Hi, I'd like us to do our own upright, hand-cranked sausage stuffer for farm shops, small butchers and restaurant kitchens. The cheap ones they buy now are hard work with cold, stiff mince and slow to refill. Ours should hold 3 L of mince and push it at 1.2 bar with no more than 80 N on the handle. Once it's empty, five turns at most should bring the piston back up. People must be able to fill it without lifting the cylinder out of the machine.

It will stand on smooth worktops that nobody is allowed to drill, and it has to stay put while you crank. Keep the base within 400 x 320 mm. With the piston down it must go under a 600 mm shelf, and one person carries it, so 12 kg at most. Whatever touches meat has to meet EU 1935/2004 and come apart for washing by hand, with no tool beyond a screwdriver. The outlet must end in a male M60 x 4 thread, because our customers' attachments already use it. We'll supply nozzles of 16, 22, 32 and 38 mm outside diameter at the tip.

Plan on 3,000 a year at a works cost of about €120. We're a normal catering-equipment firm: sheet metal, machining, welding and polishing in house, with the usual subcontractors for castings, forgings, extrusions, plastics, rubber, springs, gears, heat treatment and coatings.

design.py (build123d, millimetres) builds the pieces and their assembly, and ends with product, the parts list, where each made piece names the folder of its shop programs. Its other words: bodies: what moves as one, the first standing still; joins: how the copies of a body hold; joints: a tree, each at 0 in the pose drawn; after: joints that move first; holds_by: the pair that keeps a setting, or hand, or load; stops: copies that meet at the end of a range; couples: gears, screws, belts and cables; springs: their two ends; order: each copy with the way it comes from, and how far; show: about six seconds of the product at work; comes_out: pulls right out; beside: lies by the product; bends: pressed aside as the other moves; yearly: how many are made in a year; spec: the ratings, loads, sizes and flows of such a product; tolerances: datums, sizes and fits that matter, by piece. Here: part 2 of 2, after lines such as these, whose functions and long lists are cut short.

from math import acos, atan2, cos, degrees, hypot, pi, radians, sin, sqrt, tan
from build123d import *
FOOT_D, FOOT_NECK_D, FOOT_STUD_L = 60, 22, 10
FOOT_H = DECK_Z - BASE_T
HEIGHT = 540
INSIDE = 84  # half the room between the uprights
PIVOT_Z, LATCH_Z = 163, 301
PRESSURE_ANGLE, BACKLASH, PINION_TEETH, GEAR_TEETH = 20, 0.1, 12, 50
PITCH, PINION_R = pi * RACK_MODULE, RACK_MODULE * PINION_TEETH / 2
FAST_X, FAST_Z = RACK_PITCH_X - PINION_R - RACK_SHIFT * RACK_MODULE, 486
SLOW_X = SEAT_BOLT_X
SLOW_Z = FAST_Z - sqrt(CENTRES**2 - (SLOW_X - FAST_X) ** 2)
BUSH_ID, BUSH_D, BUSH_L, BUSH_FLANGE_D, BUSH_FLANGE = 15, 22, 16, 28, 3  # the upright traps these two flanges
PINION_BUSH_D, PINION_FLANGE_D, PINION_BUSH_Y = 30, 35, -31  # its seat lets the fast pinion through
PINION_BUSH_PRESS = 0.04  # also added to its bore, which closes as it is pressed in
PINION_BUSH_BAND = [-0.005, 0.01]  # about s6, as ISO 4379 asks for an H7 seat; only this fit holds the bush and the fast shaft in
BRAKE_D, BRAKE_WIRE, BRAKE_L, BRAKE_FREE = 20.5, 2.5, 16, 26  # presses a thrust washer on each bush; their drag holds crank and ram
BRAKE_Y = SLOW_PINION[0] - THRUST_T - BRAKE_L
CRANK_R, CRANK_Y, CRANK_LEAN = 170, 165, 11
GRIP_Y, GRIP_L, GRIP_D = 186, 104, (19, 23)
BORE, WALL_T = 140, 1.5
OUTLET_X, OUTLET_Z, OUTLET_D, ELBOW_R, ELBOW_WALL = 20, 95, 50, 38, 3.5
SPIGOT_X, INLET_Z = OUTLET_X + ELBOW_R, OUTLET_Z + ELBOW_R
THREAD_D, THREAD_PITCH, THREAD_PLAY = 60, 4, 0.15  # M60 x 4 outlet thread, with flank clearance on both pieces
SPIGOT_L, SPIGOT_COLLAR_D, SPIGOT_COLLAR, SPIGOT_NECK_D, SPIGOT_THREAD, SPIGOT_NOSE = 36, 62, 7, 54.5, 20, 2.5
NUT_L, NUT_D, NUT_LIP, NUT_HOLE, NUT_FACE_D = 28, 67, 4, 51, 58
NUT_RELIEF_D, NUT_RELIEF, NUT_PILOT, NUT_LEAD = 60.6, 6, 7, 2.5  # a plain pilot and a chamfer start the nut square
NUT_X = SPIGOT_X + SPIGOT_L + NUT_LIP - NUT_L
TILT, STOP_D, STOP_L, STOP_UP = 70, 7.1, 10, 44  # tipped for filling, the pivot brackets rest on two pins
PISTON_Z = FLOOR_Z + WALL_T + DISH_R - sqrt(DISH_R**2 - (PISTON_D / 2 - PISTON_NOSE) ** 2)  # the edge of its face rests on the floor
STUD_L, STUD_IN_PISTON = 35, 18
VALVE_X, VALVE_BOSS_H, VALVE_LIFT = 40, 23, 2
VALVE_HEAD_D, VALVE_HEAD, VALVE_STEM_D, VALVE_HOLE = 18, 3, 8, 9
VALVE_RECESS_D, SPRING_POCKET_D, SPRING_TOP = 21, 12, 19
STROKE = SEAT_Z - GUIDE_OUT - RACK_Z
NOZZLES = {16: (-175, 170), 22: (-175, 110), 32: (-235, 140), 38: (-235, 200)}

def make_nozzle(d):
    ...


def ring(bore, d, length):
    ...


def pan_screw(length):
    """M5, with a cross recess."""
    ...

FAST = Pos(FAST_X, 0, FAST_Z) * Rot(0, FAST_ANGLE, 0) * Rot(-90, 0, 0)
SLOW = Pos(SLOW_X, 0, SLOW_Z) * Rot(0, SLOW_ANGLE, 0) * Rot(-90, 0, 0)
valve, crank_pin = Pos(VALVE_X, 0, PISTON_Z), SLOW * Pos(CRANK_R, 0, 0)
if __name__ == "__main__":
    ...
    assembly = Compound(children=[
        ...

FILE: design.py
        valve * Pos(0, 0, VALVE_BOSS_H) * ring(5.3, 15, 1.2),  # Valve washer-1
        valve * Pos(0, 0, VALVE_BOSS_H + 1.2) * pan_screw(10),  # Valve screw-1
        Pos(NOZZLES[16]) * make_nozzle(16),  # Nozzle 16-1
        Pos(NOZZLES[22]) * make_nozzle(22),  # Nozzle 22-1
        Pos(NOZZLES[32]) * make_nozzle(32),  # Nozzle 32-1
        Pos(NOZZLES[38]) * make_nozzle(38),  # Nozzle 38-1
    ])

def made(folder, material="stainless steel 304", finish="stainless steel", **more):
    return {"folder": folder, "material": material, "finish": finish, **more}


def bought(name, finish="stainless steel", **more):
    return {"bought": name, "finish": finish, **more}


def thread(male, d, pitch, z0, z1):
    return [{"male": male, "d": d, "pitch": pitch, "from": [0, 0, z0], "to": [0, 0, z1]}]


def copies(name, *numbers):
    return [f"{name}-{n}" for n in numbers]


def put(names, way, travel):
    return {"put": [names] if isinstance(names, str) else names, "from": way, "travel": travel}


def group(name, first, *steps):
    return {"group": name, "steps": [{"put": [first]}, *steps]}


UP, DOWN, FRONT, REAR, NEAR, FAR = [0, 0, 1], [0, 0, -1], [1, 0, 0], [-1, 0, 0], [0, -1, 0], [0, 1, 0]
FOUR = (1, 2, 3, 4)
FAST_FEED = PINION_R * pi / 180  # mm of rack a degree of the fast shaft
RATIO = GEAR_TEETH / PINION_TEETH
WOUND_UP = STROKE / FAST_FEED * RATIO
PRESSURE = 1.5  # bar
THRUST = PRESSURE / 10 * pi * BORE**2 / 4

product = {
    "name": "Vertical two-speed sausage stuffer, 3 L",
    "yearly": 3000,
    "pieces": {
        "Base": made("base"),
        "Plain upright": made("plain_upright"),
        "Drive upright": made("drive_upright"),
        "Hood": made("hood"),
        "Back cover": made("back_cover"),
        "Lower cover": made("lower_cover"),
        "Gear seat": made("gear_seat", "aluminium A380", "aluminium"),
        "Rack guide": made("rack_guide", "acetal (POM)", "black plastic"),
        "Pinion bush": made("pinion_bush", "phosphor bronze", "bronze"),
        "Brake spring": made("brake_spring", "spring steel", "blackened steel"),
        "Fast shaft": made("fast_shaft", "case-hardening steel 16MnCr5", "zinc steel"),
        "Slow shaft": made("slow_shaft", "case-hardening steel 16MnCr5", "zinc steel"),
        "Gear": made("gear", "case-hardening steel 16MnCr5", "zinc steel"),
        "Rack": made("rack", "stainless steel 420", "polished stainless steel"),
        "Crank hub": made("crank_hub"),
        "Crank arm": made("crank_arm", finish="polished stainless steel"),
        "Grip": made("grip", "PP", "black plastic"),
        "Cylinder": made("cylinder", finish="polished stainless steel", set=True),
        "Cylinder floor": made("cylinder_floor", finish="polished stainless steel"),
        "Elbow": made("elbow", finish="polished stainless steel"),
        "Spigot": made("spigot", finish="polished stainless steel", threads=thread(True, THREAD_D, THREAD_PITCH, SPIGOT_L, SPIGOT_L - SPIGOT_THREAD)),
        "Lock nut": made("lock_nut", finish="polished stainless steel", threads=thread(False, THREAD_D, THREAD_PITCH, NUT_PILOT, NUT_L - NUT_LIP - NUT_RELIEF)),
        "Pivot bracket": made("pivot_bracket"),
        "Latch bracket": made("latch_bracket"),
        "Spring catch": made("spring_catch", "stainless spring steel 301", flexible=True),
        "Piston": made("piston", "aluminium A356", "aluminium"),  # a copper-free alloy, fit for food to EN 601
        "Seal": made("seal", "silicone", "white plastic"),
        "Valve pin": made("valve_pin"),
        "Valve spring": made("valve_spring"),
        **{f"Nozzle {d}": made(f"nozzle_{d}", "PP", "white plastic") for d in NOZZLES},
        "Foot stud": bought(f"weld stud ISO 13918 PT M6x{FOOT_STUD_L} A2", material="stainless steel 304", grams=2, threads=thread(True, 6, 1, -0.8, -FOOT_STUD_L)),
        "Foot": bought(f"suction foot {FOOT_D} with M6 insert", "black rubber", material="rubber NBR", grams=26, threads=thread(False, 6, 1, FOOT_H - 1, FOOT_H - FOOT_STUD_L - 2)),
        "Toe bolt": bought("ISO4017 M8x16"),
        "Toe nut": bought("ISO7040 M8"),
        "Peg screw": bought("ISO4762 M10x12"),
        "Dome nut": bought("DIN1587 M10"),
        "Seat bolt": bought("ISO4017 M8x20"),
        "Seat washer": bought("ISO7089 M8"),
        "Clinch nut": bought("CLINCH M5"),  # hardened stainless, as 304 sheet needs
        "Hood screw": bought("ISO7045 M5x6"),
        "Cover screw": bought("ISO7045 M5x6"),
        "Valve screw": bought("ISO7045 M5x10"),
        "Grip screw": bought("shoulder screw 6x4 M5 A2", material="stainless steel 304", grams=5, threads=thread(True, 5, 0.8, 0, -9.5)),
        "Stop pin": bought(f"weld pin ISO 13918 UT {STOP_D}x{STOP_L} A2", material="stainless steel 304", grams=3),
        "Valve washer": bought("washer ISO 7093 M5 A2", material="stainless steel 304", grams=1.5),
        "Wing screw": bought("wing screw DIN 316 M5x10 A2", material="stainless steel 304", grams=7, threads=thread(True, 5, 0.8, 0, -10)),
        "Bush": bought("oil-filled sintered bronze flanged bush 15x22x16, flange 28x3", "bronze", material="sintered bronze", grams=27),
        "Inner bush": bought("oil-filled sintered bronze bush 15x21x15", "bronze", material="sintered bronze", grams=17),
        "Thrust washer": bought("hardened support washer DIN 988 S 15x21x1.5", "blackened steel", material="spring steel", grams=2),
        "Spring pin": bought("spring pin ISO 8752 5x28", "blackened steel", material="spring steel", grams=3),  # drawn as driven in, without its slit
        "Piston stud": bought(f"ROD M10x{STUD_L}"),
        "Stop washer": bought("washer DIN 440 M10 A2", material="stainless steel 304", grams=19),
    },
    "bodies": {
        "frame": ["Base-1"],
        "slow shaft": ["Slow shaft-1", *copies("Thrust washer", 2, 3), "Crank hub-1", "Wing screw-1", "Crank arm-1", "Grip screw-1"],
        "grip": ["Grip-1"],
        "fast shaft": ["Fast shaft-1", "Gear-1", "Spring pin-1"],
        "ram": ["Rack-1", "Piston stud-1", "Stop washer-1", "Piston-1", "Seal-1", "Valve spring-1"],
        "valve": ["Valve pin-1", "Valve washer-1", "Valve screw-1"],
        "cylinder": ["Cylinder-1", "Cylinder floor-1", "Elbow-1", "Spigot-1", *copies("Pivot bracket", 1, 2), *copies("Latch bracket", 1, 2), *copies("Spring catch", 1, 2)],
        "nut": ["Lock nut-1"],
    },

    "joins": [
        *[[stud, "Base-1", "weld"] for stud in copies("Foot stud", *FOUR)],  # capacitor-discharge stud welds
        *[[pin, "Plain upright-1", "weld"] for pin in copies("Stop pin", 1, 3)],
        ["Stop pin-2", "Drive upright-1", "weld"],
        *[[f"Spring catch-{n}", f"Latch bracket-{n}", "weld"] for n in (1, 2)],  # spot welds
        *[[piece, "Gear seat-1", "press"] for piece in ["Pinion bush-1", "Inner bush-1", *copies("Bush", 1, 2), *copies("Rack guide", 1, 2)]],
        *[[f"Clinch nut-{n}", "Hood-1" if n <= 6 else "Back cover-1", "press"] for n in range(1, 13)],
        ["Spring pin-1", "Gear-1", "press"],
        ["Spring pin-1", "Fast shaft-1", "press"],
        ["Crank arm-1", "Crank hub-1", "weld"],  # TIG, as are all below
        ["Spigot-1", "Elbow-1", "weld"],  # these three seams go right through, and are dressed flush inside
        ["Elbow-1", "Cylinder floor-1", "weld"],
        ["Cylinder floor-1", "Cylinder-1", "weld"],
        *[[bracket, "Cylinder-1", "weld"] for bracket in copies("Pivot bracket", 1, 2) + copies("Latch bracket", 1, 2)],
    ],
    "joints": [
        {"name": "crank", "type": "hinge", "on": "frame", "moves": "slow shaft", "at": [SLOW_X, INSIDE, SLOW_Z], "axis": FAR, "range": [0, WOUND_UP], "holds_by": ["Thrust washer-3", "Bush-2"]},
        {"name": "fast", "type": "hinge", "on": "frame", "moves": "fast shaft", "at": [FAST_X, 0, FAST_Z], "axis": FAR},
        {"name": "ram", "type": "slide", "on": "frame", "moves": "ram", "at": [0, 0, FAST_Z], "axis": UP, "range": [0, STROKE]},
        {"name": "grip", "type": "hinge", "on": "slow shaft", "moves": "grip", "at": list((SLOW * Pos(CRANK_R, 0, GRIP_Y)).position), "axis": FAR},
        {"name": "valve", "type": "slide", "on": "ram", "moves": "valve", "at": [VALVE_X, 0, PISTON_Z], "axis": UP, "range": [0, VALVE_LIFT], "holds_by": "load"},
        # Once unlatched, the cylinder also slides off its lower pegs for washing; only the tipping is a joint
        {"name": "tilt", "type": "hinge", "on": "frame", "moves": "cylinder", "at": [0, 0, PIVOT_Z], "axis": NEAR, "range": [0, TILT], "after": {"crank": WOUND_UP}, "holds_by": ["Spring catch-1", "Peg screw-2"]},
        # With a nozzle fitted, the nut stops half a turn earlier, on the nozzle's flange
        {"name": "nut", "type": "screw", "on": "cylinder", "moves": "nut", "at": [NUT_X, 0, OUTLET_Z], "axis": FRONT, "pitch": THREAD_PITCH, "range": [0, 360 * (NUT_L - NUT_LIP - NUT_PILOT) / THREAD_PITCH], "comes_out": True},
    ],
    "couples": [
        {"follows": "fast", "drive": "crank", "ratio": -1 / RATIO, "between": ["Gear-1", "Slow shaft-1"]},
        {"follows": "ram", "drive": "fast", "ratio": -FAST_FEED, "between": ["Rack-1", "Fast shaft-1"]},
    ],
    "bends": [["Spring catch-1", "Peg screw-2"], ["Spring catch-2", "Peg screw-4"]],
    "stops": [
        {"joint": "ram", "at": 0, "between": ["Piston-1", "Cylinder floor-1"]},
        {"joint": "ram", "at": STROKE, "between": ["Stop washer-1", "Rack guide-1"]},
        {"joint": "valve", "at": 0, "between": ["Valve washer-1", "Piston-1"]},
        {"joint": "valve", "at": VALVE_LIFT, "between": ["Valve pin-1", "Piston-1"]},
        {"joint": "tilt", "at": 0, "between": ["Latch bracket-1", "Peg screw-2"]},
        {"joint": "tilt", "at": TILT, "between": ["Pivot bracket-1", "Stop pin-1"]},
        {"joint": "nut", "at": 0, "between": ["Lock nut-1", "Spigot-1"]},
    ],
    "springs": [
        {"copy": "Valve spring-1", "from": ["valve", [VALVE_X, 0, PISTON_Z + VALVE_HEAD]], "to": ["ram", [VALVE_X, 0, PISTON_Z + SPRING_TOP]]},
        {"copy": "Brake spring-1", "from": ["frame", [SLOW_X, BRAKE_Y, SLOW_Z]], "to": ["slow shaft", [SLOW_X, BRAKE_Y + BRAKE_L, SLOW_Z]]},
    ],

    "tolerances": {"Pinion bush": {"features": [{"at": [(PINION_BUSH_D + PINION_BUSH_PRESS) / 2, 0, BUSH_L / 2], "size": PINION_BUSH_BAND, "ra": 0.8}]}},
    "beside": [f"Nozzle {d}-1" for d in NOZZLES],
    "order": [
        {"put": ["Base-1"]},
        *[put(copies(name, *FOUR), DOWN, 30) for name in ("Foot stud", "Foot")],
        group("plain side", "Plain upright-1", put(copies("Stop pin", 1, 3), FAR, 20), put(copies("Peg screw", 1, 2), FAR, 20), put(copies("Dome nut", 1, 2), NEAR, 20)),
        put("@plain side", UP, 30),
        put(copies("Toe bolt", 1, 3), UP, 25),
        put(copies("Toe nut", 1, 3), DOWN, 25),
        group("cylinder", "Elbow-1", put("Spigot-1", FRONT, 40), put("Cylinder floor-1", UP, 20), put("Cylinder-1", UP, 20), put("Pivot bracket-1", NEAR, 25), put("Pivot bracket-2", FAR, 25),
              group("near latch", "Latch bracket-1", put("Spring catch-1", FAR, 25)), put("@near latch", NEAR, 25),
              group("far latch", "Latch bracket-2", put("Spring catch-2", NEAR, 25)), put("@far latch", FAR, 25)),
        put("@cylinder", FAR, 40),
        group("piston", "Piston-1", {"put": ["Seal-1"], "from": DOWN, "travel": 20}, put("Valve spring-1", DOWN, 25), put("Valve pin-1", DOWN, 30),
              put("Valve washer-1", UP, 20), put("Valve screw-1", UP, 25), put("Piston stud-1", UP, 25), put("Stop washer-1", UP, 25)),
        group("head", "Gear seat-1", put("Rack guide-1", DOWN, 25), put("Rack guide-2", UP, 25), put("Bush-1", FAR, 20), put("Inner bush-1", FAR, 70),
              *[put(piece, FAR, 70) for piece in ("Thrust washer-1", "Brake spring-1", "Thrust washer-2", "Slow shaft-1", "Thrust washer-3", "Bush-2")],
              put("Rack-1", DOWN, 135), {"put": ["Gear-1"], "path": [list((FAST.position - SLOW.position).normalized() * 4), [-60, 0, 0]]}, put("Fast shaft-1", NEAR, 205),
              put("Spring pin-1", list((FAST * Pos(-1, 0, 0)).position - FAST.position), 50), put("Pinion bush-1", NEAR, 75),
              group("hood", "Hood-1", put(copies("Clinch nut", 1, 2), FAR, 10), put(copies("Clinch nut", 3, 4), NEAR, 10), put(copies("Clinch nut", 5, 6), UP, 10)),
              group("back", "Back cover-1", put(copies("Clinch nut", 7, 8), NEAR, 10), put(copies("Clinch nut", 9, 10), FAR, 10), put(copies("Clinch nut", 11, 12), UP, 10)),
              put("@hood", UP, 135), put("@back", REAR, 30), put("Lower cover-1", DOWN, 245), put(copies("Cover screw", *FOUR), DOWN, 15), put("@piston", DOWN, 25)),
        put("@head", UP, 410),
        put(copies("Seat washer", 1, 2), NEAR, 15),
        put(copies("Seat bolt", 1, 2) + copies("Hood screw", *FOUR), NEAR, 30),
        group("drive side", "Drive upright-1", put("Stop pin-2", NEAR, 20), put(copies("Peg screw", 3, 4), NEAR, 20), put(copies("Dome nut", 3, 4), FAR, 20)),
        put("@drive side", FAR, 95),
        put(copies("Seat washer", 3, 4), FAR, 15),
        put(copies("Seat bolt", 3, 4) + copies("Hood screw", 5, 6, 7, 8), FAR, 30),
        put(copies("Toe bolt", 2, 4), UP, 25),
        put(copies("Toe nut", 2, 4), DOWN, 25),
        group("crank", "Crank hub-1", put("Crank arm-1", FAR, 20), put("Grip-1", FAR, 60), put("Grip screw-1", FAR, 65)),
        put("@crank", FAR, 25),
        put("Wing screw-1", list((SLOW * Pos(1, 0, 0)).position - SLOW.position), 15),
        put("Lock nut-1", FRONT, 30),
        {"put": [f"Nozzle {d}-1" for d in NOZZLES], "from": UP, "travel": 20},
    ],
    "show": [
        {"move": {"crank": WOUND_UP}, "seconds": 2.5, "steady": True},
        {"move": {"tilt": TILT}, "seconds": 1},
        {"move": {"tilt": 0}, "seconds": 1},
        {"move": {"crank": 0, "valve": VALVE_LIFT}, "seconds": 3, "steady": True},
    ],
    # On any bench, two screw clamps from the box hold the deck over the feet on the crank side
    "spec": {
        "size": [None, None, HEIGHT],
        "grams": 10800,
        "mates": [["Spigot-1", f"M{THREAD_D}x{THREAD_PITCH}"]],
        "flows": [{"of": "minced meat", "bar": PRESSURE, "in": [OUTLET_X, 0, PISTON_Z + 10], "out": [SPIGOT_X + SPIGOT_L - 2, 0, OUTLET_Z], "open": {"crank": WOUND_UP / 2, "valve": VALVE_LIFT}, "bore": 40}],
        "work": [{"drive": "crank", "by": "arm", "out": "ram", "travel": STROKE, "newtons": THRUST}],
        "loads": [{"in": "Cylinder-1", "bar": PRESSURE}, {"on": "Cylinder-1", "newtons": THRUST, "way": DOWN}],
    },
}
